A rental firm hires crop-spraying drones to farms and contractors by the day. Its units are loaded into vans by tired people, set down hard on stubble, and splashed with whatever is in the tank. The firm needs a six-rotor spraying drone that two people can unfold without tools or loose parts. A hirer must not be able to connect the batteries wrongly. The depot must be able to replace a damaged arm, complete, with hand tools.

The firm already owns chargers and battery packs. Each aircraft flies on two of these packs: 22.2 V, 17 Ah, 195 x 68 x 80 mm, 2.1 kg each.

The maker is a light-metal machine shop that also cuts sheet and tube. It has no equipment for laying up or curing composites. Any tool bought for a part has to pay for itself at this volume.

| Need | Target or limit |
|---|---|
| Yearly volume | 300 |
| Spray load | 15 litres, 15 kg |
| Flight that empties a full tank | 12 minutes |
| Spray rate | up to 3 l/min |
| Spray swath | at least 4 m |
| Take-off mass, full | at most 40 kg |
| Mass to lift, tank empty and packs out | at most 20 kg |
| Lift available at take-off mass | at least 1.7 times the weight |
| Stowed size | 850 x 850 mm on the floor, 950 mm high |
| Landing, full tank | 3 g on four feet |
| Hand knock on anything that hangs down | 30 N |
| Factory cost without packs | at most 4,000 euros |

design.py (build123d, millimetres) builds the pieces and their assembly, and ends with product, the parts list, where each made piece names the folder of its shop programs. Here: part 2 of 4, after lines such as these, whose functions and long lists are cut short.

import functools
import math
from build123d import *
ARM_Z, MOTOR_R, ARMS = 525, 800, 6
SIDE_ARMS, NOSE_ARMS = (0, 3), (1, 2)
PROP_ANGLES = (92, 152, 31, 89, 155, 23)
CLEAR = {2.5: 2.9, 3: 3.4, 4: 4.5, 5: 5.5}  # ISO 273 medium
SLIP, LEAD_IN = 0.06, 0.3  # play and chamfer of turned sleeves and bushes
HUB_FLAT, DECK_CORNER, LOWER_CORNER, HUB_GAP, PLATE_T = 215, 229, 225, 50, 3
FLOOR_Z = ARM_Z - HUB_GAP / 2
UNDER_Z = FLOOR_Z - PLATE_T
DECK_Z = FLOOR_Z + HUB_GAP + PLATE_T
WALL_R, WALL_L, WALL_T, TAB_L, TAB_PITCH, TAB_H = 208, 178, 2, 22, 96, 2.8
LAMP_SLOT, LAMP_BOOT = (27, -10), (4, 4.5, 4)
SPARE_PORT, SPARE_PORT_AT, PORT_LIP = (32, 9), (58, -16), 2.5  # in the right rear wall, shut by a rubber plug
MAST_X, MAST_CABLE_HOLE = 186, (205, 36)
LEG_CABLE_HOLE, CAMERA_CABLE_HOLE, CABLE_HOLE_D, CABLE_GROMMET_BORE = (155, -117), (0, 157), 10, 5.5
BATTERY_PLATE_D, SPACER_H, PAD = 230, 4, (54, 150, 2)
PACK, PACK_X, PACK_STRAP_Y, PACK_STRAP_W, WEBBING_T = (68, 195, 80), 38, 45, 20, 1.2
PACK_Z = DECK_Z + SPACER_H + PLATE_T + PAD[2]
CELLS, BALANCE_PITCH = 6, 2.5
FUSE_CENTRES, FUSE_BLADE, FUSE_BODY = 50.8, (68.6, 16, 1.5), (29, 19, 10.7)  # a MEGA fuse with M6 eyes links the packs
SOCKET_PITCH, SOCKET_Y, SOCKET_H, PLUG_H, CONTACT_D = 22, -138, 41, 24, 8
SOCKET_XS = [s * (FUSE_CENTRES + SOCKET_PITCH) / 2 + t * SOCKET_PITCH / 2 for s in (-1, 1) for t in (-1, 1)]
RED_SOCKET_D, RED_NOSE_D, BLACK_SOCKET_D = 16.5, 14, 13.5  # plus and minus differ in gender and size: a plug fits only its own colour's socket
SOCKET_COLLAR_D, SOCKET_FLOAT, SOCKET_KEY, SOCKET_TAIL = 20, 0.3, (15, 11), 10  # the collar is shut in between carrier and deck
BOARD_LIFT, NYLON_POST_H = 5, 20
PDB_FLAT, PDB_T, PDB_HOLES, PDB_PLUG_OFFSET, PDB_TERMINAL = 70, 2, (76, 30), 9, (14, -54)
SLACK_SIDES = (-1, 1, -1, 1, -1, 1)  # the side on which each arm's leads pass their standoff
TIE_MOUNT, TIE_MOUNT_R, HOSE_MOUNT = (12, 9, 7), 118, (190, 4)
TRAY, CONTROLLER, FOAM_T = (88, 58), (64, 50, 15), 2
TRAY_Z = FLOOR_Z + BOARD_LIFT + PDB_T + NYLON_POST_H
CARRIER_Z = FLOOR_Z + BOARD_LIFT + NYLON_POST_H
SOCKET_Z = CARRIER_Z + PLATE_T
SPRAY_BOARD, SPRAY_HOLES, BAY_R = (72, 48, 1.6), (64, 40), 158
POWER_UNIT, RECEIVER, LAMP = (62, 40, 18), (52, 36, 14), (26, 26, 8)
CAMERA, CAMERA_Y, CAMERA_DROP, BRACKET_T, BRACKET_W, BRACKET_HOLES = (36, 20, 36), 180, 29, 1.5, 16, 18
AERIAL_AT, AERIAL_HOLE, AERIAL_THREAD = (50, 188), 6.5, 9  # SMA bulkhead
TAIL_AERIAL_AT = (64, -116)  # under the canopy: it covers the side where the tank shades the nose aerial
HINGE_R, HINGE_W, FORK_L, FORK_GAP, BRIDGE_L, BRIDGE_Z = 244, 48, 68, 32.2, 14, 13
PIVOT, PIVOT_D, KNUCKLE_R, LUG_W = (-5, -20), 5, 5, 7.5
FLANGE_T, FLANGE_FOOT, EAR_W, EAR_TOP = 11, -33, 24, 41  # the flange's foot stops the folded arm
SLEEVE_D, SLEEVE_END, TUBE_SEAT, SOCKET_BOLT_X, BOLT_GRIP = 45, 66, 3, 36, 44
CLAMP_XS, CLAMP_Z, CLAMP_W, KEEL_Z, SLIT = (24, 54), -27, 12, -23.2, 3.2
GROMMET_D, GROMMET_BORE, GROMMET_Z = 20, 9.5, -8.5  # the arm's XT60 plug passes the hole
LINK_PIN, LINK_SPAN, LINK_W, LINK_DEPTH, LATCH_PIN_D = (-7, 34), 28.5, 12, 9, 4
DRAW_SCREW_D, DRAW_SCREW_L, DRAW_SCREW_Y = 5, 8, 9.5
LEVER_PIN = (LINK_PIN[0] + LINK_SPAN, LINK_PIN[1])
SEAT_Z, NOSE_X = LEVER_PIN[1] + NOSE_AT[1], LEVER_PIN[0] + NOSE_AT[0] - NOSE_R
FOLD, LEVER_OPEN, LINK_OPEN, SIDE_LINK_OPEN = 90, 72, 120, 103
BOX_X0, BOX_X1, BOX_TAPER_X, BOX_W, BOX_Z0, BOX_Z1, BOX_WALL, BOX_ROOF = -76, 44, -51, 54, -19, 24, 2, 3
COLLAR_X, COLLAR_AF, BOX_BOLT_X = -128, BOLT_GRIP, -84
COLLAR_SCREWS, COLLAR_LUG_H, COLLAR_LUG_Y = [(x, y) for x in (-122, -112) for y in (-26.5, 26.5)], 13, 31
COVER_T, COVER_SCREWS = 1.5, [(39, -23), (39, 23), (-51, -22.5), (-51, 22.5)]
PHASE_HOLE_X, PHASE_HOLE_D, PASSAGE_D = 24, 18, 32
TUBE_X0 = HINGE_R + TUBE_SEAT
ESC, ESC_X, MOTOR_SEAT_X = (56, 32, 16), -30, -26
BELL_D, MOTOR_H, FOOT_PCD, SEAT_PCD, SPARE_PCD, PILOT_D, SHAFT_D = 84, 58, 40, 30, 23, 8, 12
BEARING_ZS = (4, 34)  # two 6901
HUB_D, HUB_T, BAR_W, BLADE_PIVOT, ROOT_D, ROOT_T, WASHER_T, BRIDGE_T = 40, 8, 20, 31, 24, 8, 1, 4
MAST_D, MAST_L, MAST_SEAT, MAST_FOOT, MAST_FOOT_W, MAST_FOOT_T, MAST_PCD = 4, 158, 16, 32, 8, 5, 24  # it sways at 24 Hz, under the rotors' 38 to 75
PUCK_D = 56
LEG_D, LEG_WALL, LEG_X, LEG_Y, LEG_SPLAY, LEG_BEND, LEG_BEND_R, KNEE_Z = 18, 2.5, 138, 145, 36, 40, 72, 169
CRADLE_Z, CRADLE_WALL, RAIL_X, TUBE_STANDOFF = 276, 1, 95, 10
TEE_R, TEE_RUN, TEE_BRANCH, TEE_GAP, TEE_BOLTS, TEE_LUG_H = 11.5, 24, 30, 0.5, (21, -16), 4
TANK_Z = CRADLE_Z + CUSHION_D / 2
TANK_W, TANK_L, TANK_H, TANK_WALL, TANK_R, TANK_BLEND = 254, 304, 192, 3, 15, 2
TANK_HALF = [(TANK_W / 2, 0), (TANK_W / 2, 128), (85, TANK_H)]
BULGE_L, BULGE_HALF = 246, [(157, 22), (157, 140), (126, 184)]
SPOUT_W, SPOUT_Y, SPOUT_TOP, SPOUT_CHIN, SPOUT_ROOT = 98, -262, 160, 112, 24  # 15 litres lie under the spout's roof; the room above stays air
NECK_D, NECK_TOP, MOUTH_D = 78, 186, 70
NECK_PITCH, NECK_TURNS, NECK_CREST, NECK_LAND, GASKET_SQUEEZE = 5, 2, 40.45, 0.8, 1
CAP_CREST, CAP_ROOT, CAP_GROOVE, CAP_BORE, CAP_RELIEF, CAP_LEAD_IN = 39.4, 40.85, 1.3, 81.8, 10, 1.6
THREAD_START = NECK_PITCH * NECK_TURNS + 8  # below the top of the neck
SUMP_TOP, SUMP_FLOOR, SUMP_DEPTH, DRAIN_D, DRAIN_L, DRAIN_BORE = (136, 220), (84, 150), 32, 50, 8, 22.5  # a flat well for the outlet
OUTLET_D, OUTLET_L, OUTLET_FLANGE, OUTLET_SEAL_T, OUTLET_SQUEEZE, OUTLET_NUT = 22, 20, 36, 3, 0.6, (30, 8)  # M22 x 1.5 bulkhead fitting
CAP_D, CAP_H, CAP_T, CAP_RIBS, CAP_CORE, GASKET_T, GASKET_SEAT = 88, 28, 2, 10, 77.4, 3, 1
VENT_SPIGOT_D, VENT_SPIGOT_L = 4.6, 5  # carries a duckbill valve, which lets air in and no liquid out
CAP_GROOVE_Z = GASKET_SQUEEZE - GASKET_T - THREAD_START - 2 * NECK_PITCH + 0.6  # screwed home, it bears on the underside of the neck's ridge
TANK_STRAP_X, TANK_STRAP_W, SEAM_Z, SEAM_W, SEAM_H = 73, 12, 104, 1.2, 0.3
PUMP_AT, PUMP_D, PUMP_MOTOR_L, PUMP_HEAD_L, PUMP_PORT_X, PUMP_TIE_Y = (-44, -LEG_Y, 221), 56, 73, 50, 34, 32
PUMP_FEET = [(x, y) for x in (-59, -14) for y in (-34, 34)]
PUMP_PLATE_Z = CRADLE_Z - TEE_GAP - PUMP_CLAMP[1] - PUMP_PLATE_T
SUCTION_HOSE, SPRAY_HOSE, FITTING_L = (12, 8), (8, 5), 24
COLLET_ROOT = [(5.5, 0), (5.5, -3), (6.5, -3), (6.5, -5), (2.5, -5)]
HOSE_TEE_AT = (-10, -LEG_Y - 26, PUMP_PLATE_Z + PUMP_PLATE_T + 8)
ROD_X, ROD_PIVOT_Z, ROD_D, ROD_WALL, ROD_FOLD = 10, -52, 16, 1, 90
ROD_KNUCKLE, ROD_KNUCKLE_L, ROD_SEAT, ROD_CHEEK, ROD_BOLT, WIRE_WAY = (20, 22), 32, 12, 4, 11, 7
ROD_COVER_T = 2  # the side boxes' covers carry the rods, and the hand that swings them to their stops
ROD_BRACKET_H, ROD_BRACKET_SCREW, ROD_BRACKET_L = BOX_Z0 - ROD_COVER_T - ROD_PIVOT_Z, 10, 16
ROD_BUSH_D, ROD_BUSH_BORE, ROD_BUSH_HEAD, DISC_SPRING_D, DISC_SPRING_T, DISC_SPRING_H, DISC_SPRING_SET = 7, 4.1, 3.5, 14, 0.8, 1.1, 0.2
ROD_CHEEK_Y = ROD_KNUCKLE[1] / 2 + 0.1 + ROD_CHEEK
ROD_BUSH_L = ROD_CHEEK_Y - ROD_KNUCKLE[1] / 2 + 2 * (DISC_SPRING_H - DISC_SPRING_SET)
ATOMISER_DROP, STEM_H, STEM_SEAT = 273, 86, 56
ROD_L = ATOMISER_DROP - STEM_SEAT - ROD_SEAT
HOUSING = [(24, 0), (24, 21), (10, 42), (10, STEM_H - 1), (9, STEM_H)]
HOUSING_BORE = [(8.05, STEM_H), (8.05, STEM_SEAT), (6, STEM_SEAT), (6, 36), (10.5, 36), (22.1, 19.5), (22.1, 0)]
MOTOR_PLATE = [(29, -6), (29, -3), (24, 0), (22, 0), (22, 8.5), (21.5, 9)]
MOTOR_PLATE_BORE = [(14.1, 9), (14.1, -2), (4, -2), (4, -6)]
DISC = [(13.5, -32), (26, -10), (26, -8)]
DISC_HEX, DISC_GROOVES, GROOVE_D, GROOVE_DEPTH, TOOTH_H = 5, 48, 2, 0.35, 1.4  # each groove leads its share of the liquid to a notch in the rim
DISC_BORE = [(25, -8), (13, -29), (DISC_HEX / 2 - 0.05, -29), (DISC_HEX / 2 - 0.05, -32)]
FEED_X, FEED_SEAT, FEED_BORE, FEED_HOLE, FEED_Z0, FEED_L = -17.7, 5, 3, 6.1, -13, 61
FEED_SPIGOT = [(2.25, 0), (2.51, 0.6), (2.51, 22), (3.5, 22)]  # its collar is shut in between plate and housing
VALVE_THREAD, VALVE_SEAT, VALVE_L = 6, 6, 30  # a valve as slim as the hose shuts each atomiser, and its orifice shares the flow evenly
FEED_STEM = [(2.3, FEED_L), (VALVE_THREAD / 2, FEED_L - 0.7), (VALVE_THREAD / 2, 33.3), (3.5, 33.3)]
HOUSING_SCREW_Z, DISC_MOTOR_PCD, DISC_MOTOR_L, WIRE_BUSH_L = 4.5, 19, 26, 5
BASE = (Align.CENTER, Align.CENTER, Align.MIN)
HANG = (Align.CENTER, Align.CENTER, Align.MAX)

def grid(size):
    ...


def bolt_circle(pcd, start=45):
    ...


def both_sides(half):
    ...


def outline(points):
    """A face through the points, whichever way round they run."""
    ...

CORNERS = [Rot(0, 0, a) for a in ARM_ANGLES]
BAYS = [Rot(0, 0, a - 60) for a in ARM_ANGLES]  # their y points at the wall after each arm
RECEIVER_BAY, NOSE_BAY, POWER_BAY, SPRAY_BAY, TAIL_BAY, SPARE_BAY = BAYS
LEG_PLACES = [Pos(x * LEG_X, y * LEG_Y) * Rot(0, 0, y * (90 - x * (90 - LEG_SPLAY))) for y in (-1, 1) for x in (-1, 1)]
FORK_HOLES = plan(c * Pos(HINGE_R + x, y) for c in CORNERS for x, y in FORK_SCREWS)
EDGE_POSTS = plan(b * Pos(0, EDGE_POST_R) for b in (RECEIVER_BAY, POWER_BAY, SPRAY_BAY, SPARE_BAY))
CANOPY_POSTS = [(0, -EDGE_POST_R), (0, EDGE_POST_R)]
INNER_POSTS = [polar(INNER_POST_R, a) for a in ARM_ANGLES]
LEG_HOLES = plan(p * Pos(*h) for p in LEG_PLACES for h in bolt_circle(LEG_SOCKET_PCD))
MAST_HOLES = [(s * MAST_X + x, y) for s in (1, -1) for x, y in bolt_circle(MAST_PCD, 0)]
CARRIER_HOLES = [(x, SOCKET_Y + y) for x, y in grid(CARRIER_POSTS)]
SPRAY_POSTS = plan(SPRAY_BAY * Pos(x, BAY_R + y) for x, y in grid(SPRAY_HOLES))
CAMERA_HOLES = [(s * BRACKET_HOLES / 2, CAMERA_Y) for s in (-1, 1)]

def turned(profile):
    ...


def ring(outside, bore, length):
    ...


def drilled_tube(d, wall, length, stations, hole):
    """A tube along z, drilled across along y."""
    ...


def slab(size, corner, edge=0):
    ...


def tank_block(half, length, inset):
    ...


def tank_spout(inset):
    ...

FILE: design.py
@functools.cache
def tank_body(inset):
    with BuildPart() as part:
        add(tank_block(TANK_HALF, TANK_L, inset))
        with BuildPart(mode=Mode.PRIVATE) as sump:
            with Locations((0, 0, inset - SUMP_DEPTH)):
                Box(TANK_W, TANK_L, SUMP_DEPTH + 4, align=BASE)
            for x, y in ((1, 0), (-1, 0), (0, 1), (0, -1)):
                rim, floor = SUMP_TOP[abs(y)] / 2, SUMP_FLOOR[abs(y)] / 2
                split(bisect_by=Plane((x * rim, y * rim, 0), z_dir=(-x * SUMP_DEPTH, -y * SUMP_DEPTH, rim - floor)).offset(inset))
            fillet([e for e in sump.edges() if e.center().Z < 0], 10 - inset)
        neck = Pos(0, SPOUT_Y, SPOUT_TOP - 5 - inset) * Solid.make_cylinder(NECK_D / 2 - inset, NECK_TOP - SPOUT_TOP + 5)
        drain = Pos(0, 0, inset - SUMP_DEPTH - DRAIN_L) * Solid.make_cylinder(DRAIN_D / 2 - inset, DRAIN_L + 5)
        for shape in (tank_block(BULGE_HALF, BULGE_L, inset), tank_spout(inset), sump.part, neck, drain):
            add(shape)
            fillet([e for e in part.edges(Select.NEW) if e.is_interior], TANK_BLEND + inset)
    return part.part


def thread_ridge(root, crest, start, turns, land):
    """The turns of a coarse ridge with 45 degree flanks, from the wall at root out to crest."""
    flank = land / 2 + abs(crest - root)
    with BuildPart() as turn:
        with BuildSketch(Plane.XZ):
            add(outline([(root, -flank), (crest, -land / 2), (crest, land / 2), (root, flank)]))
        sweep(path=Edge.make_helix(NECK_PITCH, NECK_PITCH * turns, crest), is_frenet=True)
    return Pos(0, 0, start) * Rot(0, 0, 90) * turn.part


def tank_skin():
    with BuildPart() as part:
        add(tank_body(0))
        add(Pos(0, SPOUT_Y) * thread_ridge(NECK_D / 2 - 0.3, NECK_CREST, NECK_TOP - THREAD_START, NECK_TURNS, NECK_LAND))
        with BuildSketch(Plane.XY.offset(SEAM_Z)):  # seam
            for width, length in ((TANK_W, TANK_L), (2 * BULGE_HALF[0][0], BULGE_L)):
                RectangleRounded(width + 2 * SEAM_H, length + 2 * SEAM_H, TANK_R + SEAM_H)
        extrude(amount=SEAM_W)
    return part.part


def make_tank():
    with BuildPart() as part:
        add(tank_skin())
        add(tank_body(TANK_WALL), mode=Mode.SUBTRACT)
        with Locations((0, SPOUT_Y, NECK_TOP)):
            Hole(MOUTH_D / 2, 2 * TANK_WALL)
        with Locations((0, 0, -SUMP_DEPTH - DRAIN_L)):
            Hole(DRAIN_BORE / 2, DRAIN_L)
    return part.part


def cap_moulding():
    """Origin: the middle of the inside of its crown."""
    skirt, core, r = CAP_H - CAP_T, CAP_CORE / 2, CAP_D / 2
    with BuildPart() as part:
        add(turned([(0, 0), (core, 0), (core + 0.4, -skirt), (r, -skirt), (r - 0.5, CAP_T), (0, CAP_T)]))
        fillet(part.edges().group_by(Axis.Z)[-1], 3)
        with Locations((0, 0, 2 - skirt)):
            with PolarLocations(r + 3, CAP_RIBS, 18):
                Cone(4, 4.5, CAP_H, align=BASE, mode=Mode.SUBTRACT)  # flutes between the broad ribs
        Cone(VENT_SPIGOT_D / 2 - 0.05, VENT_SPIGOT_D / 2, VENT_SPIGOT_L, align=HANG)
        Hole(0.8)  # vent
    return part.part


def make_filler_cap():
    rim = CAP_T - CAP_H
    with BuildPart() as part:
        add(cap_moulding())
        add(turned([(VENT_SPIGOT_D, -GASKET_SEAT), (CAP_BORE / 2, -GASKET_SEAT), (CAP_BORE / 2, -CAP_RELIEF), (CAP_CREST, -CAP_RELIEF), (CAP_CREST, rim + CAP_LEAD_IN),
                    (CAP_CREST + CAP_LEAD_IN, rim), (VENT_SPIGOT_D, rim)]), mode=Mode.SUBTRACT)
        for k in range(5):
            add(thread_ridge(CAP_CREST - 0.2, CAP_ROOT, CAP_GROOVE_Z + k * NECK_PITCH, 1, CAP_GROOVE), mode=Mode.SUBTRACT)
    return part.part


def make_cap_gasket():
    return ring(CAP_CORE + 0.4, MOUTH_D - 4, GASKET_T)  # closed-cell EPDM sponge, which a hand's 2 N m seats


# ================================================================ Drop rods and atomisers
def make_rod_bracket():
    """Origin: on the pivot. The knuckle is drawn against the +y cheek, whose friction holds the rod."""
    gap = ROD_KNUCKLE[1] + 0.2
    with BuildPart() as part:
        with BuildSketch(Plane.XZ) as side:
            Circle(12)
            Rectangle(ROD_BRACKET_L, ROD_BRACKET_H, align=(Align.CENTER, Align.MIN))
            fillet([v for v in side.vertices() if 1 < v.Y < 12], 5)
            Circle(ROD_BUSH_D / 2, mode=Mode.SUBTRACT)
        extrude(amount=ROD_CHEEK_Y, both=True)
        with Locations((0, -0.1, ROD_KNUCKLE[0] / 2)):
            Box(40, gap, 40, align=HANG, mode=Mode.SUBTRACT)
        Hole(WIRE_WAY / 2)
        with Locations((0, -ROD_BRACKET_SCREW, ROD_BRACKET_H), (0, ROD_BRACKET_SCREW, ROD_BRACKET_H)):
            Hole(1.5, 8)
            Hole(1.25, 10)
    return part.part


def make_rod_knuckle():
    """Origin: on the pivot. Its square shoulder stops the rod plumb, and its inner side stops it stowed."""
    half = ROD_KNUCKLE[0] / 2
    with BuildPart() as part:
        with BuildSketch(Plane.XZ) as side:
            with Locations((0, half)):
                Rectangle(2 * half, half + ROD_KNUCKLE_L, align=(Align.CENTER, Align.MAX))
            fillet(side.vertices().group_by(Axis.Y)[-1].sort_by(Axis.X)[0], half + 0.5)
            Circle(2, mode=Mode.SUBTRACT)
        extrude(amount=ROD_KNUCKLE[1] / 2, both=True)
        with Locations((0, 0, -7)):
            Box(40, WIRE_WAY + 1, 40, align=BASE, mode=Mode.SUBTRACT)
        Hole(WIRE_WAY / 2)
        with Locations(Pos(0, 0, -ROD_KNUCKLE_L) * Rot(180, 0, 0)):
            Hole(ROD_D / 2 + 0.05, ROD_KNUCKLE_L - ROD_SEAT)
        with Locations(Pos(0, 0, -ROD_SEAT - ROD_BOLT) * Rot(0, 90, 0)):
            Hole(CLEAR[3] / 2)
    return part.part


def make_rod_bush():
    r, top = (ROD_BUSH_D - SLIP) / 2, ROD_BUSH_L + ROD_BUSH_HEAD
    with BuildPart() as part:
        add(turned([(0, 0), (r - LEAD_IN, 0), (r, LEAD_IN), (r, ROD_BUSH_L), (DISC_SPRING_D / 2, ROD_BUSH_L), (DISC_SPRING_D / 2, top), (0, top)]))
        Hole(ROD_BUSH_BORE / 2)
    return part.part


def make_drop_rod():
    with BuildPart() as part:
        add(drilled_tube(ROD_D, ROD_WALL, ROD_L, [2 * ROD_BOLT], CLEAR[3]))
        with Locations(Pos(0, 0, ROD_L - ROD_BOLT) * Rot(0, 90, 0)):
            Hole(CLEAR[3] / 2)
    return part.part


def make_atomiser_housing():
    with BuildPart() as part:
        add(turned(HOUSING + HOUSING_BORE))
        with Locations((FEED_X, 0)):
            Hole(FEED_HOLE / 2)
        with Locations(*[Pos(0, 0, z) * Rot(90, 0, 0) for z in (HOUSING_SCREW_Z, STEM_SEAT + 2 * ROD_BOLT)]):
            Hole(CLEAR[3] / 2)
    return part.part


def make_atomiser_plate():
    with BuildPart() as part:
        add(turned(MOTOR_PLATE + MOTOR_PLATE_BORE))
        with Locations((FEED_X, 0)):
            Hole(FEED_SEAT / 2)
        with GridLocations(0, DISC_MOTOR_PCD, 1, 2):
            Hole(CLEAR[3] / 2)
        with Locations(Pos(0, 0, HOUSING_SCREW_Z) * Rot(90, 0, 0)):
            Hole(1.5)
    return part.part


def disc_groove():
    """The two ends of a groove's axis, as (radius, 0, height): near the floor of the cone, and above its rim."""
    rim, floor = (Vector(r, 0, z) for r, z in DISC_BORE[:2])
    up = (rim - floor).normalized()
    inward = Vector(-up.Z, 0, up.X) * (GROOVE_D / 2 - GROOVE_DEPTH)
    return floor + inward + up * GROOVE_D, rim + inward + up


@functools.cache
def make_spray_disc():
    (start, end), (rim_r, rim_z) = disc_groove(), DISC[-1]
    with BuildPart() as cutter:
        with BuildSketch(Plane(start, x_dir=end - start, z_dir=(0, 1, 0))):
            SlotCenterPoint(((end - start).length / 2, 0), (0, 0), GROOVE_D)
            split(bisect_by=Plane.XZ)
        revolve(axis=Axis(start, end - start))
        with BuildSketch(Plane.YZ.offset(rim_r + 1)):
            add(outline([(0, rim_z - TOOTH_H), *both_sides([(TOOTH_H + 0.05, rim_z + 0.05)])]))
        extrude(amount=-4)
    with BuildPart() as part:
        add(turned(DISC + DISC_BORE))
        with BuildSketch(Plane.XY.offset(DISC[0][1])):  # the shaft's hexagon drives it, and is held by it while the nut is tightened
            RegularPolygon(DISC_HEX / 2, 6, major_radius=False)
        extrude(amount=DISC_HEX, mode=Mode.SUBTRACT)
        with PolarLocations(0, DISC_GROOVES):
            add(cutter.part, mode=Mode.SUBTRACT)
    return part.part


def make_feed_tube():
    return turned([(FEED_BORE / 2, 0), *FEED_SPIGOT, *FEED_STEM[::-1], (FEED_BORE / 2, FEED_L)])


# ================================================================ Bought units
def unit_screw_head(d):
    """The slotted pan head of a screw that holds a bought unit together."""
    with BuildPart() as part:
        add(turned([(0, 0), (d / 2, 0), (d / 2, 0.2 * d), (0.35 * d, 0.35 * d), (0, 0.35 * d)]))
        with Locations((0, 0, 0.15 * d)):
            Box(2 * d, 0.15 * d, d, align=BASE, mode=Mode.SUBTRACT)
    return part.part


def make_motor_base():
    with BuildPart() as part:
        add(turned([(12, 0), (34, 0), (39, 8), (39, 10), (15, 10), (15, 40), (12, 40), (12, 34), (10, 34), (10, 10), (12, 10)]))
        with Locations((0, 0, 3)):
            with PolarLocations(37, 12, 15):
                Box(12, 11, 5, align=BASE, mode=Mode.SUBTRACT)
        with Locations(*bolt_circle(FOOT_PCD)):
            Hole(2, 8)
    return part.part


def make_motor_stator():
    with BuildPart() as part:
        with BuildSketch(Plane.XY.offset(16)):
            Circle(38)
            Circle(15, mode=Mode.SUBTRACT)
            with PolarLocations(34, 36):
                Rectangle(12, 1.6, mode=Mode.SUBTRACT)
        extrude(amount=24)
    return part.part


def make_motor_magnets():
    with BuildPart() as part:
        with BuildSketch(Plane.XY.offset(16)):
            Circle(BELL_D / 2 - 2)
            RegularPolygon(38.5, 42, major_radius=False, mode=Mode.SUBTRACT)
        extrude(amount=24)
    return part.part


def make_motor_bell():
    r, shaft = BELL_D / 2, SHAFT_D / 2 - 0.02
    with BuildPart() as part:
        add(turned([(0, 2), (7.5, 2), (7.5, 3.95), (shaft, 3.95), (shaft, 40.05), (8, 40.05), (8, 46), (r - 2, 46), (r - 2, 11), (r - 0.5, 11), (r, 11.5),
                    (r, 42), (r - 0.6, 42.5), (r, 43), (r, 50), (r - 2, 52),  # the seam between the rim and its cap
                    (HUB_D / 2, 55), (HUB_D / 2, MOTOR_H), (PILOT_D / 2, MOTOR_H), (PILOT_D / 2, MOTOR_H + 4.5), (PILOT_D / 2 - 0.5, MOTOR_H + 5), (0, MOTOR_H + 5)]))
        with Locations((0, 0, 45)):
            with PolarLocations(r - 2, 12):
                Box(9, 16, 4, align=BASE, mode=Mode.SUBTRACT)  # outlets of the cooling fan
        with Locations(*[(x, y, MOTOR_H) for x, y in bolt_circle(SEAT_PCD) + bolt_circle(SPARE_PCD, 0)]):
            Hole(2, 10)
    return part.part


def make_speed_controller():
    with BuildPart() as part:
        add(slab(ESC, 2))
        with Locations((0, 0, ESC[2])):
            with GridLocations(0, 5, 1, 6):
                Box(ESC[0], 2.5, 3, align=HANG, mode=Mode.SUBTRACT)
    return part.part


def make_pack():
    """Its balance lead, seven wires and a JST XH housing for the charger, hangs at the tail end."""
    y, z = -PACK[1] / 2, PACK[2] / 2
    with BuildPart() as part:
        Box(*PACK, align=BASE)
        fillet(part.edges(), 4)
        with BuildLine(Plane.YZ) as path:
            FilletPolyline((y + 1, z), (y - 4, z), (y - 4, z - 22), radius=3)
        with BuildSketch(Plane((0, y + 1, z), x_dir=(1, 0, 0), z_dir=(0, -1, 0))):
            with GridLocations(BALANCE_PITCH, 0, CELLS + 1, 1):
                Circle(0.8)
        sweep(path=path.line)
        with Locations((0, y - 4, z - 21)):
            Box(19.8, 5.7, 8, align=HANG)
        with Locations((0, y - 4, z - 29)):
            with GridLocations(BALANCE_PITCH, 0, CELLS + 1, 1):
                Box(1.2, 1.2, 8, mode=Mode.SUBTRACT)
    return part.part


def make_pack_strap():
    # Pack and tank straps open at a hook-and-loop lap; drawn as closed bands
    low = PAD[2] + PLATE_T
    with BuildPart() as part:
        with BuildSketch(Plane.XZ):
            for grow, mode in ((WEBBING_T, Mode.ADD), (0, Mode.SUBTRACT)):
                loop = outline(both_sides([(PACK[0] / 2 + grow, -low - grow), (PACK[0] / 2 + grow, PACK[2] + grow)]))
                add(loop.fillet_2d(4 + grow, loop.vertices().group_by(Axis.Y)[-1]), mode=mode)
        extrude(amount=PACK_STRAP_W / 2, both=True)
        with BuildSketch(Plane.XY.offset(PACK[2] + WEBBING_T)):  # buckle
            RectangleRounded(12, PACK_STRAP_W + 6, 2)
            Rectangle(6, PACK_STRAP_W + 1, mode=Mode.SUBTRACT)
        extrude(amount=2)
    return part.part


def make_tank_strap():
    """Over the tank, with a loop round each cross tube."""
    low = CRADLE_Z - TANK_Z
    with BuildPart() as part:
        with BuildSketch(Plane.YZ):
            for grow, mode in ((WEBBING_T, Mode.ADD), (0, Mode.SUBTRACT)):
                arch = outline(both_sides([(TANK_L / 2 + grow, low), (TANK_L / 2 + grow, TANK_H + grow)]))
                add(arch.fillet_2d(TANK_R + grow, arch.vertices().group_by(Axis.Y)[-1]), mode=mode)
            with Locations((-LEG_Y, low), (LEG_Y, low)):
                Circle(LEG_D / 2 + WEBBING_T)
                Circle(LEG_D / 2, mode=Mode.SUBTRACT)
        extrude(amount=TANK_STRAP_W / 2, both=True)
    return part.part


def power_socket(d, mouth):
    """A deck socket with a ribbed barrel, a keyed spigot and an M6 tail. Origin: under its collar."""
    collar = DECK_Z - PLATE_T - SOCKET_Z - SOCKET_FLOAT
    ribs = [point for z in range(28, 38, 2) for point in ((d / 2, z - 0.4), (d / 2 - 0.3, z), (d / 2, z + 0.4))]
    with BuildPart() as part:
        add(turned([(0, -SOCKET_TAIL), (5.25, -SOCKET_TAIL), (5.25, 0), (SOCKET_COLLAR_D / 2, 0), (SOCKET_COLLAR_D / 2, collar), (d / 2, collar),
                    *ribs, (d / 2, SOCKET_H), *[(r, SOCKET_H - depth) for r, depth in mouth]]))
        with BuildSketch():
            SlotOverall(*SOCKET_KEY)
        extrude(amount=-PLATE_T - 1)
        with Locations(Pos(0, 0, -SOCKET_TAIL) * Rot(180, 0, 0)):
            Hole(3, SOCKET_TAIL + 2)
    return part.part


def make_red_socket():
    sleeve, pin = RED_NOSE_D / 2 + 0.1, CONTACT_D / 2
    return power_socket(RED_SOCKET_D, [(sleeve, 0), (sleeve, 16), (pin, 16), (pin, 4), (pin - 1, 3), (0, 3)])


def make_black_socket():
    return power_socket(BLACK_SOCKET_D, [(CONTACT_D / 2 + 0.5, 0), (CONTACT_D / 2, 0.5), (CONTACT_D / 2, 14), (0, 14)])


def power_plug(nose):
    """Its live contact lies 3 or more inside the housing. Origin: the mouth of its socket."""
    return turned([*nose, (8, 0), (8, 6), (7.5, 7), (7.5, PLUG_H - 5), (6, PLUG_H), (0, PLUG_H)])


def make_red_plug():
    return power_plug([(0, -2), (CONTACT_D / 2, -2), (CONTACT_D / 2, -15.5), (RED_NOSE_D / 2, -15.5), (RED_NOSE_D / 2, 0)])


def make_black_plug():
    pin, shroud = CONTACT_D / 2, BLACK_SOCKET_D / 2 + 0.1
    return power_plug([(0, -12), (pin - 1, -12), (pin, -11), (pin, 0), (shroud, 0), (shroud, -15), (8, -15)])


def make_main_fuse():
    """Origin: the middle of its blade's underside."""
    with BuildPart() as part:
        add(slab(FUSE_BLADE, 3))
        with Locations((0, 0, FUSE_BLADE[2] / 2)):
            Box(*FUSE_BODY)
        with GridLocations(FUSE_CENTRES, 0, 2, 1):
            Hole(3.3)
    return part.part


def make_antenna():
    """Origin: the floor of its mast socket."""
    with BuildPart() as part:
        add(turned([(MAST_D / 2 + 0.05, -12), (4.5, -12), (5, -2), (15, 2), (15, 5), (PUCK_D / 2, 8), (PUCK_D / 2, 14), (21, 17), (19, 20.5), (0, 21),
                    (0, 0), (MAST_D / 2 + 0.05, 0)]))
        fillet([e for e in part.edges().filter_by(GeomType.CIRCLE) if e.radius > 18], 2.5)
    return part.part


def make_status_lamp():
    with BuildPart() as part:
        add(slab(LAMP, 3, 1))
        with Locations((0, 0, LAMP[2])):
            Hole(3.55, 2)
        with BuildSketch(Plane.XY.offset(1.5)):  # seam of its case
            Rectangle(2 * LAMP[0], 2 * LAMP[1])
            RectangleRounded(LAMP[0] - 0.6, LAMP[1] - 0.6, 2.7, mode=Mode.SUBTRACT)
        extrude(amount=0.4, mode=Mode.SUBTRACT)
        with BuildSketch(Plane.YZ.offset(-LAMP[0] / 2)):  # micro USB socket: the flight controller's port for set-up and logs
            with Locations((0, LAMP_BOOT[1])):
                RectangleRounded(7.5, 2.6, 0.8)
        extrude(amount=5, mode=Mode.SUBTRACT)
        with Locations(Pos(LAMP[0] / 2, *LAMP_BOOT[:2]) * Rot(0, 90, 0)):
            Cone(2.4, 2, LAMP_BOOT[2], align=BASE)
    return part.part


def make_lamp_lens():
    return turned([(0, 0), (3.5, 0), (3.5, 2), (2, 2.6), (0, 2.8)])


def make_camera():
    with BuildPart() as part:
        Box(*CAMERA)
        fillet(part.edges().filter_by(Axis.Y), 2)
        with Locations(Pos(0, CAMERA[1] / 2, 0) * Rot(-90, 0, 0)):
            Box(22, 22, 2, align=BASE)
            Cylinder(7, 11, align=BASE)
            with Locations((0, 0, 11)):
                Cylinder(7.5, 4, align=BASE)
            with Locations((0, 0, 15)):
                Cone(3, 6, 1.5, align=HANG, mode=Mode.SUBTRACT)  # lens
            with GridLocations(29, 29, 2, 2):
                add(unit_screw_head(3))
        with Locations(*[Pos(s * CAMERA[0] / 2, 0, 0) * Rot(0, 90, 0) for s in (-1, 1)]):
            Hole(1.5, 8)
    return part.part


def make_aerial():
    """Origin: its shoulder on the plate."""
    return turned([(0, AERIAL_THREAD), (3.175, AERIAL_THREAD), (3.175, 0), (5, 0), (5, -28), (3.5, -100), (2, -103), (0, -103)])


def make_pump_motor():
    r, top = PUMP_D / 2, PUMP_PLATE_Z - PUMP_AT[2]
    with BuildPart() as part:
        with BuildSketch():
            add(outline([(0, 0), (0, r + 1), (-7, r + 1), (-7, r), (8 - PUMP_MOTOR_L, r), (-PUMP_MOTOR_L, r - 12), (-PUMP_MOTOR_L, 0)]))
        revolve(axis=Axis.X)
        with BuildSketch(Plane.XY.offset(top - 12)):
            with Locations(*[(x, 0) for x, y in PUMP_FEET if y > 0]):
                SlotCenterToCenter(2 * PUMP_FEET[1][1], 14, rotation=90)
        extrude(amount=7)
        with Locations(*[(x, y, top) for x, y in PUMP_FEET]):
            Cylinder(6.5, 5, align=HANG)
            Hole(CLEAR[4] / 2, 13)
        with BuildSketch():
            add(outline([(0, 0), (0, 3), (-8, 3), (-8, 18.5), (-60, 18.5), (-60, 3), (-69, 3), (-69, 0)]))
        revolve(axis=Axis.X, mode=Mode.SUBTRACT)
        with BuildSketch(Plane.YZ.offset(-10)):  # vents
            with PolarLocations(r, 24, 7.5):
                Rectangle(2, 1.6)
        extrude(amount=-4, mode=Mode.SUBTRACT)
        with BuildSketch(Plane.YZ):  # lugs of the tie bolts
            SlotCenterToCenter(2 * PUMP_TIE_Y, 7)
            Circle(r, mode=Mode.SUBTRACT)
        extrude(amount=-5)
        with Locations(*[Pos(-5, s * PUMP_TIE_Y, 0) * Rot(0, -90, 0) for s in (-1, 1)]):
            add(unit_screw_head(5.5))
    return part.part


def make_pump_rotor():
    with BuildPart() as part:
        with BuildSketch():
            add(outline([(4, 0), (4, 2.97), (-8.1, 2.97), (-8.1, 5), (-12, 5), (-12, 18), (-50, 18), (-50, 7), (-59.9, 7), (-59.9, 2.97), (-68, 2.97), (-68, 0)]))
        revolve(axis=Axis.X)
        with BuildSketch(Plane.YZ.offset(4)):
            with Locations((1, 0)):
                Circle(9.5)  # eccentric
        extrude(amount=7)
    return part.part


def make_pump_head():
    with BuildPart() as part:
        with BuildSketch(Plane.YZ):
            RectangleRounded(PUMP_D, PUMP_D, 14)
        extrude(amount=PUMP_HEAD_L)
        with BuildSketch(Plane.YZ, Plane.YZ.offset(18), Plane.YZ.offset(PUMP_HEAD_L - 4)):
            RectangleRounded(PUMP_D + 5, PUMP_D + 5, 8)
        extrude(amount=4)
        with BuildSketch(Plane.YZ):  # ribs
            with GridLocations(25, 0, 2, 1):
                Rectangle(1.6, PUMP_D + 4)
            with GridLocations(0, 25, 1, 2):
                Rectangle(PUMP_D + 4, 1.6)
        extrude(amount=PUMP_HEAD_L)
        with BuildSketch(Plane.YZ):  # bosses of the tie bolts
            SlotCenterToCenter(2 * PUMP_TIE_Y, 7)
        extrude(amount=16)
        with Locations(*[Pos(PUMP_HEAD_L, y, z) * Rot(0, 90, 0) for y in (-23, 23) for z in (-23, 0, 23)]):
            add(unit_screw_head(6))
        with Locations(Pos(PUMP_PORT_X, -PUMP_D / 2 - 6, 0) * Rot(90, 0, 0), Pos(PUMP_PORT_X, 0, -PUMP_D / 2 - 6) * Rot(180, 0, 0)):
            Cylinder(11, 8, align=HANG)
            Hole(6.58, 10)  # G1/4 ports
        with Locations(Rot(0, 90, 0)):
            Hole(12, 13)
    return part.part


def make_pump_switch():
    with BuildPart() as part:
        with BuildSketch(Plane.YZ.offset(PUMP_HEAD_L)):
            RectangleRounded(28, 36, 4)
        extrude(amount=17)
        with Locations(Pos(PUMP_HEAD_L + 17, 0, 0) * Rot(0, 90, 0)):
            Cone(5, 3, 3, align=BASE)
            Cylinder(1.5, 6, align=BASE)
            with Locations((0, 0, 6)):
                add(unit_screw_head(5))  # sets the cut-out pressure
            with GridLocations(26, 0, 2, 1):
                add(unit_screw_head(4))
    return part.part


def make_check_valve():
    """It keeps tank and hoses from siphoning out through the atomiser. Origin: the end of the feed tube. Ball and spring are left out"""
    with BuildPart() as part:
        add(turned([(0, 0), (4.5, 0), (4.5, VALVE_L - 12), (2.5, VALVE_L - 11), (2.5, VALVE_L - 7), (2.9, VALVE_L - 6), (2.3, VALVE_L), (0, VALVE_L)]))
        with BuildSketch():
            RegularPolygon(4, 6, major_radius=False, rotation=30)
        extrude(amount=-VALVE_SEAT)
        Cylinder(VALVE_THREAD / 2, VALVE_SEAT, align=HANG, mode=Mode.SUBTRACT)
        Hole(1)
    return part.part


def make_outlet_fitting():
    return turned([(2.5, -8), (6.58, -8), (6.58, 0), (9, 0), (9, 6), (8, 6), (8, FITTING_L), *[(r, FITTING_L + z) for r, z in COLLET_ROOT]])


def make_outlet_collet():
    return make_collet(*SPRAY_HOSE) + turned([*COLLET_ROOT, (2.5, 0)])


def make_collet(hose, bore):
    return turned([(bore / 2, 0), (hose / 2 + 1.5, 0), (hose / 2 + 1.5, 1.5), (hose / 2 + 3.5, 1.5), (hose / 2 + 3.5, 3), (bore / 2, 3)])


def make_elbow_fitting():
    with BuildPart() as part:
        add(turned([(0, -8), (6.58, -8), (6.58, 0), (10, 0), (10, 21), (7, 24), (0, 24)]))
        with Locations(Pos(0, 0, 13) * Rot(90, 0, 0)):
            Cylinder(9.5, 22, align=BASE)
            Cylinder(4, 22, align=BASE, mode=Mode.SUBTRACT)
        with Locations((0, 0, -8)):
            Cylinder(4.2, 26, align=BASE, mode=Mode.SUBTRACT)
    return part.part


def make_hose_tee():
    with BuildPart() as part:
        Cylinder(7.5, 36, rotation=(0, 90, 0))
        with Locations(Rot(90, 0, 0)):
            Cylinder(7, 20, align=BASE)
        with Locations((-10, -10)):
            Cylinder(4.5, 16)
            Hole(CLEAR[3] / 2)
        Cylinder(2.7, 36, rotation=(0, 90, 0), mode=Mode.SUBTRACT)
        with Locations(Rot(90, 0, 0)):
            Cylinder(2.5, 20, align=BASE, mode=Mode.SUBTRACT)
    return part.part


def make_tank_outlet():
    """A bulkhead fitting with a strainer finger, and flats to hold it by. Origin: the outside of the well's floor."""
    seat, r = TANK_WALL + OUTLET_SEAL_T - OUTLET_SQUEEZE, OUTLET_D / 2
    with BuildPart() as part:
        add(turned([(0, 30), (8, 30), (8, seat + 2.5), (OUTLET_FLANGE / 2, seat + 2.5), (OUTLET_FLANGE / 2, seat), (r, seat), (r, -12), (10, -13), (10, -OUTLET_L),
                    (6.58, -OUTLET_L), (6.58, 28), (0, 28)]))
        with Locations((0, 0, seat + 3)):
            with PolarLocations(7.5, 10):
                Box(3, 1, 18, align=BASE, mode=Mode.SUBTRACT)
        with Locations((-10.5, 0, -OUTLET_L), (10.5, 0, -OUTLET_L)):
            Box(4, OUTLET_D, 6, align=BASE, mode=Mode.SUBTRACT)
    return part.part


def make_vent_valve():
    """A duckbill. Origin: the mouth of its sleeve."""
    with BuildPart() as part:
        Cylinder(3.2, 14, align=HANG)
        with BuildSketch(Plane.XZ):
            add(outline(both_sides([(4, 0), (4, -6), (0.5, -14)])))
        extrude(amount=4, both=True, mode=Mode.INTERSECT)
        Cylinder(VENT_SPIGOT_D / 2 - 0.2, VENT_SPIGOT_L + 2, align=HANG, mode=Mode.SUBTRACT)
    return part.part


def make_flow_meter():
    return turned([(4, 8), (6.58, 8), (6.58, 0), (10, 0), (10, -4), (16, -6), (16, -26), (9.5, -28), (9.5, -38), (4, -38)])


def make_disc_motor():
    with BuildPart() as part:
        add(turned([(2.5, 0), (14, 0), (14, DISC_MOTOR_L), (0, DISC_MOTOR_L), (0, DISC_MOTOR_L - 2), (6.5, DISC_MOTOR_L - 2), (6.5, 5), (2.5, 5)]))
        with GridLocations(0, DISC_MOTOR_PCD, 1, 2):
            Hole(1.5, 5)
    return part.part


def make_disc_motor_rotor():
    seat, top = DISC_BORE[1][1] - MOTOR_PLATE_BORE[1][1], DISC_MOTOR_L - 2.1
    with BuildPart() as part:
        add(turned([(0, seat - 9), (2, seat - 9), (2, seat), (3.8, seat), (3.8, seat + 4), (2.47, seat + 4), (2.47, 5.1), (6.2, 5.1), (6.2, top), (0, top)]))
        with BuildSketch(Plane.XY.offset(seat)):
            RegularPolygon((DISC_HEX - SLIP) / 2, 6, major_radius=False)
        extrude(amount=-2.5)
    return part.part


# ================================================================ Standard parts
def make_screw(name):
    standard, size = name.split()
    d, length = (float(v) for v in size[1:].split("x"))
    r = d / 2
    if standard == "ISO4762":
        head, key = {3: 5.5, 4: 7, 5: 8.5}[d] / 2, {3: 2.5, 4: 3, 5: 4}[d]
        profile = [(r, 0), (head, 0), (head, 0.9 * d), (0.9 * head, d), (0, d)]
    elif standard == "ISO7380":
        key = {3: 2, 4: 2.5, 5: 3, 6: 4}[d]
        profile = [(r, 0), (0.95 * d, 0), (0.95 * d, 0.1 * d), (0.75 * d, 0.35 * d), (0.42 * d, 0.55 * d), (0, 0.55 * d)]
    else:
        key, profile = 2, [(r, -0.62 * d), (1.12 * d, 0), (0, 0)]
    with BuildPart() as part:
        add(turned([(0, -length), (r, -length), *profile]))
        with BuildSketch(Plane.XY.offset(profile[-1][1])):
            RegularPolygon(key / 2, 6, major_radius=False)
        extrude(amount=-0.4 * d, mode=Mode.SUBTRACT)
    return part.part


def make_set_screw():
    r = DRAW_SCREW_D / 2
    with BuildPart() as part:
        add(turned([(0, 0), (r, 0), (r, 0.3 * r - DRAW_SCREW_L), (0.7 * r, -DRAW_SCREW_L), (0, -DRAW_SCREW_L)]))
        with BuildSketch():
            RegularPolygon(r / 2, 6, major_radius=False)
        extrude(amount=-3, mode=Mode.SUBTRACT)
    return part.part


def make_nut(d, flats, height, collar=0):
    with BuildPart() as part:
        with BuildSketch():
            RegularPolygon(flats / 2, 6, major_radius=False)
        extrude(amount=height)
        if collar:
            Cylinder(0.47 * flats, collar, align=BASE)
        Hole(d / 2)
    return part.part

def make_disc_spring():
    """At its free height, standing on its outer edge."""
    bore, rim = ROD_BUSH_D / 2 + 0.1, DISC_SPRING_D / 2
    return turned([(bore, DISC_SPRING_H - DISC_SPRING_T), (rim, 0), (rim, DISC_SPRING_T), (bore, DISC_SPRING_H)])


def make_tie_mount():
    with BuildPart() as part:
        add(slab(TIE_MOUNT, 1))
        with Locations((0, 0, TIE_MOUNT[2] - 3.5)):
            Box(6, TIE_MOUNT[1], 3, mode=Mode.SUBTRACT)
    return part.part


def make_thumb_screw():
    with BuildPart() as part:
        Cylinder(3, 3, align=BASE)
        with BuildSketch(Plane.XY.offset(3)):
            Circle(5)
            with PolarLocations(5.2, 20):
                Circle(0.5, mode=Mode.SUBTRACT)
        extrude(amount=3)
        Cylinder(1.5, 12, align=HANG)
    return part.part


# ================================================================ Where every copy goes, in the order of assembly
AT, BODIES, JOINS, JOINTS, STOPS, FOLLOWERS, DRIVES = {}, {"frame": []}, [], [], [], [], []
UP, DOWN, FLIP = (0, 0, 1), (0, 0, -1), Rot(180, 0, 0)
TO_X, TO_MINUS_X, TO_Y, TO_MINUS_Y = Rot(0, 90, 0), Rot(0, -90, 0), Rot(-90, 0, 0), Rot(90, 0, 0)
ARM_FRAMES = [Pos(0, 0, ARM_Z) * c for c in CORNERS]


def spot(frame, x=0, y=0, z=0):
    return [round(v, 3) for v in (frame * Pos(x, y, z)).position]


def way(frame, x=0, y=0, z=0):
    return [round(v, 6) for v in ((frame * Pos(x, y, z)).position - frame.position).normalized()]


def put(piece, places, body="frame"):
    """Places copies of a piece on a body, and gives their names."""
    places, there = places if isinstance(places, list) else [places], AT.setdefault(piece, [])
    names = [f"{piece}-{len(there) + k + 1}" for k in range(len(places))]
    there += places
    BODIES.setdefault(body, []).extend(names)
    return names


def fit(steps, piece, places, body="frame", come=None, travel=60, join=None):
    """One step: the copies come from their own +z, unless another way is given."""
    names = put(piece, places, body)
    steps.append({"put": names[:], "from": come or way(AT[piece][-1], z=1), "travel": travel})
    if join:
        JOINS.extend([name, join[0][k % len(join[0])], join[1]] for k, name in enumerate(names))
    return names


def fit_group(steps, name, own, come, travel):
    steps += [{"group": name, "steps": own}, {"put": ["@" + name], "from": come, "travel": travel}]


def hinge(name, on, moves, at, axis, **more):
    JOINTS.append({"name": name, "type": "hinge", "on": on, "moves": moves, "at": at, "axis": axis, **more})


def level(points, z, turn=Location()):
    return [Pos(x, y, z) * turn for x, y in points]


def hub_steps():
    steps = []
    plate = fit(steps, "Lower plate", Pos(0, 0, UNDER_Z))
    fit(steps, "Hinge flap", [c * Pos(HINGE_R, 0, FLOOR_Z) for c in CORNERS], join=(plate, "glue"))
    fit(steps, "Hinge fork", [a * Pos(HINGE_R, 0) for a in ARM_FRAMES])
    fit(steps, "Frame screw, thread lock", level(FORK_HOLES, UNDER_Z, FLIP))
    fit(steps, "Standoff", level(INNER_POSTS + CANOPY_POSTS + EDGE_POSTS, FLOOR_Z))
    fit(steps, "Frame screw, thread lock", level(INNER_POSTS + CANOPY_POSTS + EDGE_POSTS, UNDER_Z, FLIP))
    fit(steps, "Tie mount", [c * Pos(TIE_MOUNT_R, s * PDB_PLUG_OFFSET, FLOOR_Z) for c, s in zip(CORNERS, SLACK_SIDES)], join=(plate, "glue"))
    fit(steps, "Tie mount", [Pos(s * HOSE_MOUNT[0], HOSE_MOUNT[1], UNDER_Z) * Rot(0, 0, s * 45) * FLIP for s in (1, -1)], join=(plate, "glue"))
    fit(steps, "Leg socket", [Pos(0, 0, UNDER_Z) * p * FLIP for p in LEG_PLACES])
    fit(steps, "Cover screw, thread lock", level(LEG_HOLES, FLOOR_Z))
    fit(steps, "Camera bracket", Pos(0, CAMERA_Y, UNDER_Z), come=DOWN)
    fit(steps, "Frame screw, thread lock", level(CAMERA_HOLES, UNDER_Z - BRACKET_T, FLIP))
    fit(steps, "Lock nut M3", level(CAMERA_HOLES, FLOOR_Z))
    fit(steps, "Button screw M3", level(grid(PDB_HOLES) + CARRIER_HOLES + SPRAY_POSTS, UNDER_Z, FLIP))
    fit(steps, "Nylon spacer", level(grid(PDB_HOLES) + CARRIER_HOLES + SPRAY_POSTS, FLOOR_Z))
    fit(steps, "Distribution board", Pos(0, 0, FLOOR_Z + BOARD_LIFT))
    fit(steps, "Spray board", SPRAY_BAY * Pos(0, BAY_R, FLOOR_Z + BOARD_LIFT))
    fit(steps, "Lock nut M3", level(SPRAY_POSTS, FLOOR_Z + BOARD_LIFT + SPRAY_BOARD[2]))
    fit(steps, "Nylon post", level(grid(PDB_HOLES), TRAY_Z - NYLON_POST_H) + level(CARRIER_HOLES, CARRIER_Z - NYLON_POST_H))
    own, under_lugs = [], SOCKET_Z - SOCKET_TAIL - FUSE_BLADE[2]
    fit(own, "Socket carrier", Pos(0, SOCKET_Y, CARRIER_Z))
    for piece, xs in (("Red power socket", SOCKET_XS[::2]), ("Black power socket", SOCKET_XS[1::2])):
        fit(own, piece, level([(x, SOCKET_Y) for x in xs], SOCKET_Z))
    fit(own, "Main fuse", Pos(0, SOCKET_Y, under_lugs), come=DOWN)
    fit(own, "Terminal screw, nylon patch", level([(x, SOCKET_Y) for x in SOCKET_XS], under_lugs, FLIP))
    fit_group(steps, "power sockets", own, UP, 60)
    fit(steps, "Frame screw, thread lock", level(CARRIER_HOLES, SOCKET_Z))
    tray = fit(steps, "Controller tray", Pos(0, 0, TRAY_Z))
    fit(steps, "Frame screw, thread lock", level(grid(PDB_HOLES), TRAY_Z + PLATE_T))
    pad = fit(steps, "Damping pad", Pos(0, 0, TRAY_Z + PLATE_T), join=(tray, "glue"))
    fit(steps, "Flight controller", Pos(0, 0, TRAY_Z + PLATE_T + FOAM_T), join=(pad, "glue"))
    fit(steps, "Power unit", POWER_BAY * Pos(0, BAY_R, FLOOR_Z), join=(plate, "glue"))
    fit(steps, "Receiver", RECEIVER_BAY * Pos(0, BAY_R, FLOOR_Z), join=(plate, "glue"))
    fit(steps, "Aerial", Pos(*AERIAL_AT, UNDER_Z), come=DOWN)
    fit(steps, "Aerial nut", Pos(*AERIAL_AT, FLOOR_Z))
    eye = Pos(0, CAMERA_Y, UNDER_Z - CAMERA_DROP)
    fit(steps, "Camera", eye, come=DOWN)
    for turn in (TO_X, TO_MINUS_X):
        fit(steps, "Cover screw, thread lock", eye * turn * Pos(0, 0, CAMERA[0] / 2 + BRACKET_T))
    fit(steps, "Cable grommet", Pos(*CAMERA_CABLE_HOLE, UNDER_Z), join=(plate, "press"))
    return steps


def atomiser_steps(steps, side, frame, arm):
    """The drop rod under a side motor box; frame lies on its pivot."""
    rod, disc, own, head = f"{side} rod", f"{side} disc", [], frame * Pos(0, 0, -ATOMISER_DROP)
    plate = fit(own, "Atomiser plate", head, rod)
    seat = head * Pos(0, 0, MOTOR_PLATE_BORE[1][1])
    motor = put("Disc motor", seat, rod) + put("Disc motor rotor", seat, disc)
    own.append({"put": motor, "from": UP, "travel": 60})
    fit(own, "Cover screw, thread lock", [head * Pos(0, s * DISC_MOTOR_PCD / 2, MOTOR_PLATE[0][1]) * FLIP for s in (-1, 1)], rod)
    fit(own, "Feed tube", head * Pos(FEED_X, 0, FEED_Z0), rod, join=(plate, "press"))
    fit(own, "Atomiser housing", head, rod)
    fit(own, "Check valve", head * Pos(FEED_X, 0, FEED_Z0 + FEED_L), rod)
    for turn in (TO_Y, TO_MINUS_Y):
        fit(own, "Cover screw, thread lock", head * Pos(0, 0, HOUSING_SCREW_Z) * turn * Pos(0, 0, HOUSING[0][0]), rod)
    fit(own, "Red spray disc" if side == "right" else "Violet spray disc", head, disc, DOWN)
    fit(own, "Lock nut M4", head * Pos(0, 0, DISC[0][1]) * FLIP, disc)
    fit(own, "Drop rod", head * Pos(0, 0, STEM_SEAT), rod)
    knuckle = fit(own, "Rod knuckle", frame, rod)
    fit(own, "Wire bush", frame * Pos(0, 0, -ROD_SEAT), rod, join=(knuckle, "press"))
    for middle, grip in ((head * Pos(0, 0, STEM_SEAT + 2 * ROD_BOLT) * TO_MINUS_Y, HOUSING[2][0]), (frame * Pos(0, 0, -ROD_SEAT - ROD_BOLT) * TO_X, ROD_KNUCKLE[0] / 2)):
        fit(own, "Rod bolt", middle * Pos(0, 0, grip), rod)
        fit(own, "Lock nut M3", middle * FLIP * Pos(0, 0, grip), rod)
    fit_group(steps, f"{side} atomiser", own, DOWN, 60)
    cheek, squeezed = frame * TO_Y * Pos(0, 0, ROD_CHEEK_Y - DISC_SPRING_SET), Pos(0, 0, 2 * DISC_SPRING_H) * FLIP
    spring = fit(steps, "Disc spring", cheek, rod)
    fit(steps, "Disc spring", cheek * squeezed, rod, way(cheek, z=1))
    fit(steps, "Pivot washer", frame * TO_MINUS_Y * Pos(0, 0, ROD_CHEEK_Y), rod)
    for turn in (TO_Y, TO_MINUS_Y):
        bush = frame * turn * Pos(0, 0, ROD_KNUCKLE[1] / 2)
        fit(steps, "Rod bush", bush, rod)
        fit(steps, "Rod pivot screw, thread lock", bush * Pos(0, 0, ROD_BUSH_L + ROD_BUSH_HEAD), rod)
    bracket = [f"Rod bracket-{len(AT['Rod bracket'])}"]
    hinge(f"{side} rod fold", arm, rod, spot(frame), way(frame, y=1), range=[0, ROD_FOLD], holds_by=spring + bracket)
    STOPS.extend({"joint": f"{side} rod fold", "at": at, "between": knuckle + bracket} for at in (0, ROD_FOLD))
    hinge(f"{side} atomiser", rod, disc, spot(head), UP)
    DRIVES.append({"joint": f"{side} atomiser", "by": motor, "rated": 0.026, "peak": 0.06, "speed": 10000 * 6})  # the pump's full flow takes 0.021


def arm_steps(order, k):
    n, frame, steps = k + 1, ARM_FRAMES[k], []
    arm, root, box, out, across = f"arm {n}", frame * Pos(HINGE_R, 0), frame * Pos(MOTOR_R, 0), way(frame, x=1), way(frame, y=1)
    socket = fit(steps, "Arm socket", root, arm)
    fit(steps, "Draw screw, nylon patch", [root * Pos(NOSE_X - DRAW_SCREW_L, s * DRAW_SCREW_Y, SEAT_Z) * TO_MINUS_X for s in (-1, 1)], arm)
    tube = fit(steps, "Arm tube", frame * Pos(TUBE_X0, 0) * TO_X, arm, travel=80, join=(socket, "clamp"))
    housing = fit(steps, "Red motor box" if k in NOSE_ARMS else "Motor box", box, arm, out, 80, (tube, "clamp"))
    for middle in (root * Pos(SOCKET_BOLT_X, 0), box * Pos(BOX_BOLT_X, 0)):
        middle *= TO_Y if k in (2, 3, 4) else TO_MINUS_Y
        fit(steps, "Cross bolt", middle * Pos(0, 0, BOLT_GRIP / 2), arm)
        fit(steps, "Lock nut M4", middle * FLIP * Pos(0, 0, BOLT_GRIP / 2), arm)
    fit(steps, "Clamp screw, thread lock", [root * Pos(x, -CLAMP_W / 2, CLAMP_Z) * TO_MINUS_Y for x in CLAMP_XS], arm)
    fit(steps, "Clamp screw, thread lock", [box * p for p in level(COLLAR_SCREWS, COLLAR_LUG_H / 2)], arm)
    foot = box * Pos(0, 0, BOX_Z1)
    fit(steps, "Phase bush", foot * Pos(PHASE_HOLE_X, 0, -BOX_ROOF), arm, join=(housing, "press"))
    turned_foot = Pos(foot.position) * Rot(0, 0, PROP_ANGLES[k])
    fixed = put("Motor stator", foot, arm) + put("Motor base", foot, arm) + put("Motor bearing", [foot * Pos(0, 0, z) for z in BEARING_ZS], arm)
    moving = put("Motor magnets", turned_foot, f"rotor {n}") + put("Motor bell", turned_foot, f"rotor {n}")
    steps.append({"put": fixed + moving, "from": UP, "travel": 40})
    fit(steps, "Motor screw, thread lock", [box * p for p in level(bolt_circle(FOOT_PCD), BOX_Z1 - BOX_ROOF, FLIP)], arm)
    fit(steps, "Grommet", root * Pos(TUBE_SEAT, 0, GROMMET_Z) * TO_MINUS_X, arm, join=(socket, "press"))
    lid, pivot = [], box * Pos(ROD_X, 0, ROD_PIVOT_Z)
    cover_z = BOX_Z0 - (ROD_COVER_T if k in SIDE_ARMS else COVER_T)
    cover = fit(lid, "Rod cover" if k in SIDE_ARMS else "Red box cover" if k in NOSE_ARMS else "Box cover", box * Pos(0, 0, cover_z), arm)
    if k in SIDE_ARMS:
        bracket = fit(lid, "Rod bracket", pivot, arm, DOWN)
        for z, come in ((BOX_Z0 - ROD_PIVOT_Z - WIRE_BUSH_L, UP), (ROD_KNUCKLE[0] / 2, DOWN)):
            fit(lid, "Wire bush", pivot * Pos(0, 0, z), arm, come, join=(bracket, "press"))
        fit(lid, "Cover screw, thread lock", [box * Pos(ROD_X, s * ROD_BRACKET_SCREW, BOX_Z0) for s in (-1, 1)], arm)
    fit(lid, "Speed controller", box * Pos(ESC_X, 0, BOX_Z0), arm, join=(cover, "glue"))  # on thermal tape: the cover is its heat sink
    fit_group(steps, f"box cover {n}", lid, DOWN, 60)
    fit(steps, "Box screw, thread lock", [box * p for p in level(COVER_SCREWS, cover_z, FLIP)], arm)
    if k in SIDE_ARMS:
        atomiser_steps(steps, "left" if k else "right", pivot, arm)
    fit_group(order, arm, steps, out, 40)
    pin, link_pin, lever_pin = (root * Pos(x, 0, z) for x, z in (PIVOT, LINK_PIN, LEVER_PIN))
    fit(order, "Pivot bolt", pin * TO_MINUS_Y * Pos(0, 0, HINGE_W / 2))
    fit(order, "Lock nut M5", pin * TO_Y * Pos(0, 0, HINGE_W / 2))
    link = fit(order, "Latch link", link_pin, f"link {n}")
    lever = fit(order, "Latch lever", lever_pin, f"lever {n}", out, 40)
    washers = fit(order, "Wave washer", [lever_pin * turn * Pos(0, 0, LINK_W / 2) for turn in (TO_Y, TO_MINUS_Y)], f"lever {n}", UP, 20)
    for place, body in ((link_pin, "frame"), (lever_pin, f"lever {n}")):
        fit(order, "Latch bolt", place * TO_MINUS_Y * Pos(0, 0, EAR_W / 2), body)
        fit(order, "Lock nut M4", place * TO_Y * Pos(0, 0, EAR_W / 2), body)
    back = way(frame, y=-1)
    hinge(f"latch link {n}", "frame", f"link {n}", spot(link_pin), back, range=[0, SIDE_LINK_OPEN if k in SIDE_ARMS else LINK_OPEN], holds_by="hand")
    hinge(f"latch lever {n}", f"link {n}", f"lever {n}", spot(lever_pin), back, range=[0, LEVER_OPEN], holds_by=washers[:1] + link)
    # The lever rocks on its nose in the seat, so that lever and link rise together until the nose comes free
    FOLLOWERS.append({"joint": f"latch lever {n}", "between": lever + socket, "pushed": True})
    first = {f"latch link {n}": 90} | ({("left" if k else "right") + " rod fold": ROD_FOLD} if k in SIDE_ARMS else {})
    # The latch holds the arm only when it is spread; unlatched, it is lowered by hand and hangs on its stop
    hinge(f"arm fold {n}", "frame", arm, spot(pin), across, range=[0, FOLD], after=first, holds_by=lever + socket, lifted=True)
    STOPS.extend({"joint": f"arm fold {n}", "at": at, "between": socket + [f"Hinge fork-{n}"]} for at in (0, FOLD))
    STOPS.append({"joint": f"latch lever {n}", "at": 0, "between": lever + socket})
    hinge(f"propeller {n}", arm, f"rotor {n}", spot(foot), UP if k % 2 else DOWN)
    DRIVES.append({"joint": f"propeller {n}", "by": [fixed[0], moving[0]], "rated": 2.5, "peak": 5.5, "speed": 4500 * 6})


def deck_steps(steps):
    walls = [b * Pos(0, WALL_R - WALL_T / 2, ARM_Z) * Rot(0, 0, 180) * TO_MINUS_Y for b in BAYS]
    spare, tail = (walls.pop(BAYS.index(bay)) for bay in (SPARE_BAY, TAIL_BAY))
    fit(steps, "Hub wall", walls, come=UP)
    wall = fit(steps, "Port wall", spare, come=UP)
    fit(steps, "Port plug", spare * Pos(*SPARE_PORT_AT, WALL_T), travel=20, join=(wall, "press"))
    wall = fit(steps, "Lamp wall", tail, come=UP)
    lamp = put("Status lamp", tail * Pos(0, 0, WALL_T)) + put("Lamp lens", tail * Pos(0, 0, WALL_T + LAMP[2] - 2))
    steps.append({"put": lamp, "from": [0, -1, 0], "travel": 30})
    JOINS.extend([lamp[0], other, "glue"] for other in (wall[0], lamp[1]))
    own, masts = [], [(MAST_X, 0), (-MAST_X, 0)]
    deck = fit(own, "Deck", Pos(0, 0, DECK_Z - PLATE_T))
    bases = fit(own, "Mast base", level(masts, DECK_Z))
    fit(own, "Cover screw, thread lock", level(MAST_HOLES, DECK_Z - PLATE_T, FLIP))
    fit(own, "Aerial", Pos(*TAIL_AERIAL_AT, DECK_Z) * FLIP, come=UP)
    fit(own, "Aerial nut", Pos(*TAIL_AERIAL_AT, DECK_Z - PLATE_T) * FLIP)
    fit_group(steps, "deck", own, UP, 60)
    fit(steps, "Deck screw, nylon patch", level(FORK_HOLES + EDGE_POSTS, DECK_Z))  # a liquid locker would crack the canopy that lies on them
    rods = fit(steps, "Mast", level(masts, DECK_Z + MAST_SEAT), join=(bases, "glue"))
    fit(steps, "Satellite antenna", level(masts, DECK_Z + MAST_SEAT + MAST_L), join=(rods, "glue"))
    fit(steps, "Cable grommet", level(both_sides([MAST_CABLE_HOLE]), DECK_Z - PLATE_T), join=(deck, "press"))
    fit(steps, "Plate spacer", level(INNER_POSTS, DECK_Z))
    plate = fit(steps, "Battery plate", Pos(0, 0, DECK_Z + SPACER_H))
    fit(steps, "Battery plate screw, thread lock", level(INNER_POSTS, DECK_Z + SPACER_H + PLATE_T))
    fit(steps, "Grip pad", level([(-PACK_X, 0), (PACK_X, 0)], PACK_Z - PAD[2]), join=(plate, "glue"))


PUMP = Pos(*PUMP_AT)
PUMP_OUTLET = PUMP * Pos(PUMP_PORT_X, -PUMP_D / 2 - 6, 0) * TO_MINUS_Y
PUMP_INLET = PUMP * Pos(PUMP_PORT_X, 0, -PUMP_D / 2 - 6) * FLIP
DRAIN = Pos(0, 0, TANK_Z - SUMP_DEPTH - DRAIN_L)
FLOW_METER = DRAIN * Pos(0, 0, -OUTLET_L)
HOSE_TEE = Pos(*HOSE_TEE_AT)


def tee_steps(steps, place):
    for turn in (Location(), FLIP):
        fit(steps, "Tee half", place * turn, travel=30)
    for bolt, x, grip in zip(("Tee bolt", "Button screw M3"), TEE_BOLTS, (TEE_R, TEE_LUG_H)):
        fit(steps, bolt, place * FLIP * Pos(x, 0, grip), travel=40)
        fit(steps, "Lock nut M3", place * Pos(x, 0, grip), travel=20)
